**Hand-over after the visit to the garage group**

Their mechanics keep losing nuts, split pins and hose clips deep in engine bays, where a hand won't go. They want long-reach pliers with a bent nose, to pick up, pull and place small parts while the hand stays outside and the eye can follow the tips. We expect to sell 20,000 a year.

What they asked for:
- At least 200 mm from the tips to where the grips begin.
- It must lie in a 450 mm tool drawer.
- Shut, the front 100 mm must pass through a gap 20 mm wide.
- The tips point 35 to 50 degrees off the line of the tool. Shut, they measure no more than 6 mm either way.
- The tips part by at least 40 mm.
- A 100 N squeeze at the middle of the grips gives at least 250 N at the tips on small parts. Nothing may stay bent, and the handles may not touch each other, even with the jaws shut on nothing.
- Shut tips line up within 0.3 mm, so that they hold 1 mm wire.
- No more than 450 g, and no wider than 75 mm across the shut handles.
- Grips at least 120 mm long, for a gloved hand, that stand oil and grease.
- The group's red and dark grey both show on each handle and can't wear off. At least 8 mm of red should show.

The tools are used daily in oily places, and are wiped and oiled afterwards. They are not for live electrical work.

The maker is a general hand-tool works. It has plastics moulding, presses, turning, milling and grinding, a forge, heat treatment, welding, polishing and plating, and it can call on outside suppliers for castings, springs, wire parts, sheet metal and standard fasteners.

The designer's answer:

## What the reach does to the squeeze

The brief wants 250 N at the tips from 100 N in the hand, so the hand needs at least 2.5 times the tips' lever. In a 450 mm tool with 120 mm grips, the hand's middle lies at most 390 mm behind the tips. The pivot can then be no more than 390 / 3.5 = 111 mm behind them. The length must therefore lie mostly in the handles.

I put the tips 79 mm ahead of the pivot and the middle of the grip 244 mm behind it:
- Tip force: 100 × 244 / 78.7 = 310 N.
- Rivet force: 100 + 310 = 410 N.
- Moment at the hub: 100 N × 244 mm = 24.4 N m.

## Choosing the layout

| Choice | Alternative | Why it loses |
|---|---|---|
| Two levers crossing on one pivot near the nose | Small jaws on a long tube, worked by a pull rod | A 40 mm opening at 60 degrees needs 40 mm jaws. With an 8 mm crank inside the 20 mm gap, each link carries 250 × 40 / 8 = 1,250 N, and there are several small pins to wear |
| Pivot near the nose | Pivot just ahead of the grips | With 200 mm jaws and the hand 60 mm behind the pivot, 100 N gives 30 N |
| Nose bent out of the plane in which the handles swing | Nose bent within that plane | The handle on the side to which the nose points would swing into the line of sight |
| Lap joint | Box joint, one lever passing through the other | One lever must be opened hot to let the other through, so the levers can't be finished singly |

## A nose that twists its own joint

Each jaw runs straight for 56 mm, turns through 42 degrees on a 15 mm radius, and ends in a 17 mm straight nose. The tips lie 15.2 mm below the plane of the joint, so gripping twists each jaw with 310 N × 15.2 mm = 4.7 N m.

Broad lap faces take this, with the rivet holding them together. At a lever of 8.5 mm the rivet feels a pull of about 550 N. Its head bears on about 20 mm² of seat, which gives 27 MPa on average.

The hub is 18 mm round, 17 mm over its flats and 9 mm thick, and each lever has half of that thickness. Through the upper lever's bore and head seat the section modulus is about 182 mm³, so 24.4 N m gives 134 MPa.

The nose is the most stressed place. About 9 mm behind the tip the moment is 310 × 9 = 2.8 N m. The section there is some 3.1 mm deep below the teeth and 4.5 mm thick, with a rounded back, and its modulus is about 4.9 mm³. That gives about 570 MPa. Hardened 42CrMo4 at 42 to 48 HRC yields above 1,100 MPa.

## Tips that meet first

Each gripping face stands back by 0.3 mm at the pivot and comes to the middle line at the tip. When the tips touch, the first teeth are still 0.29 mm apart, so small work is held at the end of the nose.

Fifty-three vee grooves, 0.3 mm deep at 0.8 mm pitch, cover the last 42 mm. They stand square to the jaw's centre line and so fan round the bend.

Walls in the lap recess stop the opening at 65 degrees.

## Keeping long handles apart

Stiffness sizes the shank. It is 7.6 to 8.4 mm wide and 7.8 to 8.7 mm thick. Shank and handle together average about 280 mm⁴. Bending moves the hand's place in by 100 × 235³ / (3 × 205,000 × 280) = 7.5 mm. The slope there adds 3.6 mm at the grip's end, and I estimate 4 mm more from the jaws' flex.

That makes 15 mm for each end. The handles bow outward, so that each end has 19.6 mm to the middle line. A similar shank 7 mm square has only about 155 mm⁴, and its bending alone would use 20 mm.

## A pivot that can't be riveted tight

The upper lever turns on an 8.45 mm journal in an 8.5 mm bore. The journal is 3.02 mm long, and the metal under the rivet's head is 3.00 mm. Spinning the tail clamps the lower lever against the journal's shoulder and leaves the upper one 0.02 mm of float. Rivets are sorted by journal length to suit the halves, so that no joint has more.

The tail is 6.5 mm across and is spun into an 8 mm countersink. That is 50 mm² against the journal's 56 mm², so the tail flows first.

## Two colours that must not wear off

Paint or a sleeve would wear or slip. Each handle gets a red layer over its whole length and a grey layer that starts 10 mm further back. A red ring alone would have little to hold it. The full layer also catches behind the steel's thicker end, which grows from 7.2 to 8.4 mm.

Dipping gives no seam, but it can't set a wall that swells from 0.7 to 1.6 mm, as the grey layer's does. Moulding can, at the price of a parting line and a gate mark.

## Pieces and processes

| Piece | Number | Material | Process | What it asks of the shape |
|---|---|---|---|---|
| Lower and upper half | 1 each | 42CrMo4 | Drop-forge, mill, harden, polish; upper bore, seat and lap ground after hardening | 5 degrees of draft, 11 on the jaw; rounded edges; 1.2 to 2 mm of stock on hub and gripping face |
| Rivet | 1 | 23MnB4 | Cold-head from wire, grind, spin the tail after fitting | No undercut; lead-in on the journal |
| Inner grip | 2 | TPU | Mould over the handle | Pins that centre the steel |
| Outer grip | 2 | TPU | Mould over the inner grip | Pips that keep the handle off the mould's wall |

At 20,000 a year, forging dies and grip moulds pay for themselves. The noses are forged bent, so the halves need left and right dies. Bending the riveted pair would save a set, but it would shift noses already milled to match.

There are no bought parts. Bar, wire and TPU come in as stock.

## Order of assembly

1. Mould the inner grip, then the outer grip, on each finished half.
2. Pair two halves whose noses match within 0.15 mm, then lay the lower one lap upward and oil it.
3. Lay the upper half across it, with the holes in line.
4. Push the rivet in from above until its shoulder seats.
5. Spin the tail flush underneath.
6. Work the joint free, check the tips, and oil the steel.

## Check against the brief

- **Reach, 200 mm:** met, 238 mm.
- **450 mm drawer:** met, 399 mm long.
- **20 mm gap:** met, 17 mm wide over the front 100 mm. The bend makes it 21 mm deep the other way, so it needs a slot, not a 20 mm round hole.
- **Nose, 35 to 50 degrees:** met, 42.
- **Tips, 6 mm:** met, 4.8 × 2.8 mm.
- **Opening, 40 mm:** met, 84 mm at the stop. With the handles' middles 100 mm apart at mid-grip, the tips part by only about 19 mm, so wide openings take two hands. At 40 mm the handles are about 164 mm apart there. Whether that will do stays open until the garage group has been asked.
- **250 N at the tips:** met, 310 N.
- **Nothing stays bent:** met by calculation for one squeeze, at about 570 MPa against a yield above 1,100 MPa. That leaves out the sharp roots of the vee grooves, on the side of the nose that gripping stretches. Daily use could start cracks there, so the roots need a radius and a fatigue sum.
- **Handles apart at 100 N:** met by calculation at mid-grip, with 15 of 19.6 mm used. With the hand further back, on the grip's crown, the same sum gives 13.2 + 1.9 + 4.8 = 19.9 mm, so they touch at about 100 N. The handles must bow out further, for which the 75 mm limit leaves room, and then be tested.
- **Tips within 0.3 mm:** not yet shown, and to be tested. Both noses are milled from the pivot to about 0.1 mm, but the halves are quenched apart, and the joint's float adds to that. A float of 0.05 mm would alone lift a tip by about 0.05 × 88 / 14 = 0.3 mm, so it is held to 0.02 mm at most, which lifts a tip by 0.13 mm. Halves are paired so that their noses match within 0.15 mm. The worst sum is 0.13 + 0.15 = 0.28 mm, which is thin, so each tool is checked. Only 0.02 mm is left for the journal's play in its bore and for wear, so halves must be paired more closely before release. A trial must still show that the joint turns freely with so little float.
- **450 g:** met, about 370 g: two halves at 172 g, 24 g of grips and a 3.5 g rivet.
- **75 mm across the handles:** met, 63 mm.
- **Grips, 120 mm:** met, 151 mm, or 161 mm with the red collar. That is longer than a hand needs and takes some reach.
- **Oil and grease:** TPU bears oil; its hold on the steel is to be tested.
- **Colours:** met, 10 mm of red shows, and each colour goes right through its layer.
- **Cost:** not costed. The fanned teeth are the worry, as a broach can't follow them and they are cut one by one.

design.py (build123d, millimetres) builds the pieces and their assembly, and ends with product, the parts list, where each made piece names the folder of its shop programs. Its other words: bodies: what moves as one, the first standing still; joins: how the copies of a body hold; joints: a tree, each at 0 in the pose drawn; holds_by: the pair that keeps a setting, or hand, or load; stops: copies that meet at the end of a range; order: each copy with the way it comes from, and how far; show: about six seconds of the product at work; set: formed after fitting; in_place: wound, tied or threaded where it sits; yearly: how many are made in a year; spec: the ratings, loads, sizes and flows of such a product.

FILE: design.py
"""Long-reach needle-nose pliers with a bent nose.

A half lies with its pivot at the origin, its jaw toward +x and -y, its handle toward -x and +y, and its lap facing -z.
"""
from functools import cache
from math import cos, degrees, radians, sin, tan

from build123d import *


# Hub and lap joint
THICK, HUB_D, HUB_W = 9, 18, 17  # a round hub with two flat sides
LAP_PLAY = 0.25  # between a hub and the wall of the other half's recess
NECK_END, NECK_IN = -20, 0.5  # where the shank begins; the neck's inner face
OPEN = 27
OPEN_MAX = 65  # lands at the ends of the recess walls meet the other half's sides

# Pivot
HEAD_SEAT, HEAD_D = 10.5, 10.3
SEAT_DEPTH, END_FLOAT = 1.5, 0.02  # more float would let the tips pass each other
BORE, JOURNAL, LEAD_IN = 8.5, 8.45, 0.2
TAIL, TAIL_HEAD = 6.5, 8  # spun into a 90 degree countersink that is smaller than the journal, so that this doesn't swell

# Jaw; places are measured from the pivot along its centre line
BEND_AT, BEND_R, BEND, JAW_L = 56, 15, 42, 84  # the bend is forged in, left and right, not bent on the riveted pair
NOSE_L, NOSE_ROOT, NOSE_TIP = 17, 6, 2.8  # the nose is milled to these thicknesses from the pivot, so that the two tips lie level
SIDE_FROM, SIDE_R = 6, 435  # the flat side of the jaw sweeps in toward the tip
TEETH_FROM, TOOTH_PITCH, TOOTH_DEPTH = 41, 0.8, 0.3
GROOVES = [TEETH_FROM + (i + 0.5) * TOOTH_PITCH for i in range(int((JAW_L - TEETH_FROM) / TOOTH_PITCH))]
ROOT_GAP = 0.3  # each gripping face stands back at its root, so that the tips meet first

# The forging; its flats are machined afterwards
DRAFT, JAW_DRAFT = 5, 11  # more on the jaw, whose nose slopes in the die
STOCK, RIM_STOCK, FACE_STOCK = 1.2, 1.6, 2  # on the hub's faces, round the hub, on the gripping face
HUB_EDGE, JAW_EDGE = 1.5, 0.8  # corners that are milled away
JAW = [  # place, width, thickness, radius of the back: five rows to the bend, three round it, and the tip
    (0, 10.1, 11, 1), (14, 10, 10.9, 1.7), (28, 9, 10.1, 3), (42, 7.4, 8.8, 4.2), (BEND_AT, 5.8, 7.2, 4),
    (61.5, 5.2, 6.5, 3.6), (JAW_L - NOSE_L, 4.5, 5.7, 3.1), (JAW_L, 2.6, 4.8, 2.8)]

# Neck, shank and handle: x, y of the middle, width and thickness of the steel
BACK_R, INNER_R = 3, 1.3  # their corners
NECK = [(0, 4.4, 9.8, 10.6), (-10.5, 5.3, 12.4, 12), (-13, 4.6, 9.4, 10.1),
        (-15, 4.2, 7.8, 9.1), (-17.5, 4.2, 7.6, 8.9), (NECK_END, 4.4, 7.6, 8.7)]
SHANK = (-40, 6, 8.4, 8.3)
COLLAR = (-158, 14.4, 8, 7.8, 0.7, 0)
LIP = [(-168, 15, 8, 7.7, 0.7, 0.7), (-177, 15.6, 8, 7.6, 0.7, 0.7), (-181, 15.9, 8, 7.5, 0.7, 1)]
WAVE = [(-240, 20.2, 8, 7.2, 1, 1.2), (-258, 22, 8, 7.4, 1, 1.4), (-276, 24.3, 8, 7.8, 1, 1.6),
        (-294, 25.4, 7.4, 8.4, 1, 1.6), (-312, 25, 6, 8.2, 1, 1.4)]
END_ROUND, END_SLOPE = 5, 0.08  # the handle's rounded end, and how it turns inward
PIN_D, PIN_IN = 2, 1.4  # pins of the first mould hold the steel by its four corners; the outer grip fills their holes
PIP_R, PIP_COVER = 1.5, 0.7  # pips on the inner grip keep the handle off the wall of the second mould

LIE, PIVOT_HEIGHT = 1.5, 14.3
DOWN, UP = -1, 1  # the way a nose is bent


def section(inner, outer, h, draft, ridge_r, back_r, inner_r):
    """A forged section from inner to outer, drafted both ways from the parting, with rounded corners."""
    lean = h / 2 * tan(radians(draft))
    with BuildSketch() as sketch:
        with BuildLine():
            FilletPolyline((outer, 0), (outer - lean, h / 2), (inner + lean, h / 2), (inner, 0), (inner + lean, -h / 2),
                           (outer - lean, -h / 2), radius=(ridge_r, back_r, inner_r, ridge_r, inner_r, back_r), close=True)
        make_face()
    return sketch.face()


def shank_section(x, y, w, h, coat=0, size=1):
    """Across the shank at x, grown by a coat that smooths the parting ridge; size shrinks it at the rounded end."""
    a, h, back_r, inner_r = (size * v for v in (w / 2 + coat, h + 2 * coat, BACK_R + coat, INNER_R + coat))
    return Plane.YZ.offset(x) * section(y - a, y + a, h, DRAFT, h / 2 if coat else 0, back_r, inner_r)


def station(s, way):
    """The plane across the jaw at s; its x points from the gripping face to the back."""
    turn = min(max(s - BEND_AT, 0) / BEND_R, radians(BEND))
    along = Vector(cos(turn), 0, way * sin(turn))
    on_arc = Vector(BEND_AT + BEND_R * sin(turn), 0, way * BEND_R * (1 - cos(turn)))
    return Plane(on_arc + along * (s - BEND_AT - BEND_R * turn), x_dir=(0, -1, 0), z_dir=along)


def face_y(x):
    """Where the gripping face lies at x: on the middle line at the tip, behind it at the root."""
    return ROOT_GAP * (x / station(JAW_L, UP).origin.X - 1)


def jaw_section(w, h, r):
    return section(-FACE_STOCK, w, h, JAW_DRAFT, 0, r, JAW_EDGE)


@cache
def handle(layers):
    """The steel handle (0), or the solid within its first (1) or second (2) grip layer."""
    rows = [(*row[:4], sum(row[4:4 + layers])) for row in (LIP if layers == 2 else [COLLAR, LIP[-1]]) + WAVE]
    sections = [shank_section(*row) for row in rows]
    x, y, w, h, coat = rows[-1]
    end = [((END_ROUND + coat) * sin(radians(a)), cos(radians(a))) for a in (0, 22, 44, 64, 82)]
    with BuildPart() as body:
        loft(sections[:1 - len(WAVE)], ruled=True)
        loft(sections[-len(WAVE):])
        loft([shank_section(x - d, y - d * END_SLOPE, w, h, coat, size) for d, size in end])
    return body.part


@cache
def first_coat():
    """The solid within the inner grip, with its pips and the holes that the mould's pins leave."""
    with BuildPart() as body:
        add(handle(1))
        for x, y, w, h, *walls in WAVE[1::2]:
            out = sum(walls) - PIP_COVER - PIP_R
            with Locations(*[p for side in (-1, 1) for p in ((x, y + side * (w / 2 + out), 0), (x, y, side * (h / 2 + out)))]):
                Sphere(PIP_R)
        for x, y, w, h, *walls in WAVE[::2]:
            with Locations((x, y)), GridLocations(0, w - 2 * PIN_IN, 1, 2):
                Hole(PIN_D / 2, h)
    return body.part


@cache
def forging(way):
    """Hub, bent jaw, neck, shank and handle in one."""
    with BuildPart() as blank:
        with BuildSketch():
            Circle(HUB_D / 2 + RIM_STOCK)
        extrude(amount=THICK / 2 + STOCK, both=True, taper=DRAFT)
        fillet([e for e in blank.edges() if abs(e.center().Z) > THICK / 2], HUB_EDGE)
        for rows in (JAW[:5], JAW[4:7], JAW[6:]):
            loft([station(s, way) * jaw_section(*sizes) for s, *sizes in rows])
        for rows in (NECK[:2], NECK[1:]):
            loft([shank_section(*row) for row in rows])
        loft([shank_section(*row[:4]) for row in (NECK[-1], SHANK, COLLAR)], ruled=True)
        add(handle(0))
    return blank.part


def half(way):
    """The forging with its flats, lap and teeth."""
    with BuildSketch() as hub:
        Circle(HUB_D / 2)
        Rectangle(2 * HUB_D, HUB_W, mode=Mode.INTERSECT)
    with BuildPart() as body:
        add(forging(way))
        # flat faces of hub and jaw root
        with BuildSketch(Plane.XY.offset(THICK / 2), Plane.XY.offset(-THICK / 2).rotated((180, 0, 0))):
            with Locations((NECK_END, 0)):
                Rectangle(TEETH_FROM + 5 - NECK_END, 2 * HUB_W, align=(Align.MIN, Align.CENTER))
        extrude(amount=2 * STOCK, mode=Mode.SUBTRACT)
        # outline of the head, with the gripping face
        with BuildSketch():
            with Locations((NECK_END, 0)):
                Rectangle(JAW_L - NECK_END, 2 * HUB_W, align=(Align.MIN, Align.CENTER))
            with BuildLine():
                side = JernArc((SIDE_FROM, -HUB_W / 2), (1, 0), SIDE_R, degrees((JAW_L - SIDE_FROM) / SIDE_R))
                Polyline(side @ 1, (JAW_L, face_y(JAW_L)), (0, face_y(0)), (0, -HUB_W / 2), side @ 0)
            make_face(mode=Mode.SUBTRACT)
            add(hub.sketch, mode=Mode.SUBTRACT)
            with Locations((0, HUB_W / 2)):
                Rectangle(-NECK_END, HUB_W / 2 - NECK_IN, align=Align.MAX, mode=Mode.SUBTRACT)
        extrude(amount=JAW_L, both=True, mode=Mode.SUBTRACT)
        # flanks of the nose
        tip = station(JAW_L, way)
        with BuildSketch(Plane(tip.origin, x_dir=tip.y_dir, z_dir=tip.x_dir)):
            Polygon((NOSE_TIP / 2, 0), (NOSE_ROOT / 2, -NOSE_L), (NOSE_ROOT / 2, 0), align=None)
            mirror(about=Plane.YZ)
        extrude(amount=HUB_W, both=True, mode=Mode.SUBTRACT)
        # lap: room for the other hub, and for its sides when wide open
        with BuildSketch():
            Circle(HUB_D / 2 + LAP_PLAY)
            Rectangle(2 * HUB_W, HUB_W, rotation=OPEN_MAX)
        extrude(amount=-THICK, mode=Mode.SUBTRACT)
        # vee grooves square to the centre line
        places = [station(s, way) for s in GROOVES]
        with BuildSketch(*[Plane(p.origin + (0, face_y(p.origin.X), 0), x_dir=p.x_dir, z_dir=p.y_dir) for p in places]):
            Polygon((TOOTH_DEPTH, 0), (-0.05, TOOTH_DEPTH + 0.05), (-0.05, -TOOTH_DEPTH - 0.05), align=None)
        extrude(amount=THICK, both=True, mode=Mode.SUBTRACT)
    return body.part


def make_upper_half():
    """It turns on the rivet's journal, under the sunk head."""
    with BuildPart() as body:
        add(half(DOWN))
        with Locations((0, 0, THICK / 2)):
            CounterBoreHole(BORE / 2, HEAD_SEAT / 2, SEAT_DEPTH)
    return body.part


def make_lower_half():
    """It is turned over at assembly, so its nose is bent the other way."""
    with BuildPart() as body:
        add(half(UP))
        with Locations((0, 0, THICK / 2)):
            CounterSinkHole(TAIL / 2, TAIL_HEAD / 2, counter_sink_angle=90)
    return body.part


def make_rivet():
    """A shoulder rivet, as set: fast in the lower half, with the upper half free under its head."""
    top, under = THICK / 2, THICK / 2 - SEAT_DEPTH + END_FLOAT
    with BuildPart() as body:
        with BuildSketch(Plane.XZ) as profile:
            Polygon((0, -top), (TAIL_HEAD / 2, -top), (TAIL / 2, (TAIL_HEAD - TAIL) / 2 - top), (TAIL / 2, 0), (JOURNAL / 2 - LEAD_IN, 0),
                    (JOURNAL / 2, LEAD_IN), (JOURNAL / 2, under), (HEAD_D / 2, under), (HEAD_D / 2, top), (0, top), align=None)
            fillet(profile.vertices().group_by(Axis.X)[-1], 0.2)
        revolve(axis=Axis.Z)
    return body.part


def make_inner_grip():
    """The first coat runs the whole length of the handle; its front end shows as a collar."""
    with BuildPart() as body:
        add(first_coat())
        add(handle(0), mode=Mode.SUBTRACT)
    return body.part


def make_outer_grip():
    """The second coat starts with a thin lip and thickens toward the end."""
    with BuildPart() as body:
        add(handle(2))
        add(first_coat(), mode=Mode.SUBTRACT)
        add(handle(0), mode=Mode.SUBTRACT)
    return body.part


REST = Pos(0, 0, PIVOT_HEIGHT) * Rot(0, 0, -OPEN / 2) * Rot(0, -LIE, 0)
UPPER, LOWER = REST * Rot(0, 0, -OPEN / 2), REST * Rot(0, 0, OPEN / 2) * Rot(180, 0, 0)
PIVOT_AXIS = Plane(REST).z_dir

if __name__ == "__main__":
    inner_grip, outer_grip = make_inner_grip(), make_outer_grip()
    assembly = Compound(children=[
        LOWER * make_lower_half(),  # Lower half-1
        UPPER * make_upper_half(),  # Upper half-1
        REST * make_rivet(),  # Rivet-1
        LOWER * inner_grip,  # Inner grip-1
        UPPER * inner_grip,  # Inner grip-2
        LOWER * outer_grip,  # Outer grip-1
        UPPER * outer_grip,  # Outer grip-2
    ])

STEEL, RIVET_STEEL = "alloy steel 42CrMo4", "bolt steel 23MnB4"
GRIP = "TPU"
product = {
    "name": "Long-reach bent-nose pliers",
    "yearly": 20000,
    "pieces": {
        "Lower half": {"folder": "lower_half", "material": STEEL, "finish": "polished steel"},
        "Upper half": {"folder": "upper_half", "material": STEEL, "finish": "polished steel"},
        "Rivet": {"folder": "rivet", "material": RIVET_STEEL, "finish": "polished steel", "set": True},
        "Inner grip": {"folder": "inner_grip", "material": GRIP, "finish": "#f8506c plastic"},
        "Outer grip": {"folder": "outer_grip", "material": GRIP, "finish": "#505052 rubber"},
    },
    "bodies": {
        "lower": ["Lower half-1", "Rivet-1", "Inner grip-1", "Outer grip-1"],
        "upper": ["Upper half-1", "Inner grip-2", "Outer grip-2"],
    },
    "joins": [
        ["Rivet-1", "Lower half-1", "stake"],
        ["Inner grip-1", "Lower half-1", "overmould"], ["Outer grip-1", "Inner grip-1", "overmould"],
        ["Inner grip-2", "Upper half-1", "overmould"], ["Outer grip-2", "Inner grip-2", "overmould"],
    ],
    "joints": [{"name": "squeeze", "type": "hinge", "on": "lower", "moves": "upper", "at": REST.position, "axis": PIVOT_AXIS,
                "range": [OPEN - OPEN_MAX, OPEN], "holds_by": "hand"}],
    "stops": [{"joint": "squeeze", "at": at, "between": ["Upper half-1", "Lower half-1"]} for at in (OPEN - OPEN_MAX, OPEN)],
    "order": [
        {"put": ["Lower half-1"]},
        {"put": ["Inner grip-1"], "in_place": "moulded"},
        {"put": ["Outer grip-1"], "in_place": "moulded"},
        {"group": "upper lever", "steps": [
            {"put": ["Upper half-1"]},
            {"put": ["Inner grip-2"], "in_place": "moulded"},
            {"put": ["Outer grip-2"], "in_place": "moulded"}]},
        {"put": ["@upper lever"], "from": PIVOT_AXIS, "travel": 30},
        {"put": ["Rivet-1"], "from": PIVOT_AXIS, "travel": 20},  # then its tail is spun flush
    ],
    "show": [{"move": {"squeeze": at}, "seconds": 1.5} for at in (OPEN, -15, OPEN, 0)],
    "spec": {"size": [400, None, None], "loads": [{"joint": "squeeze", "newtons": 100}]},
}
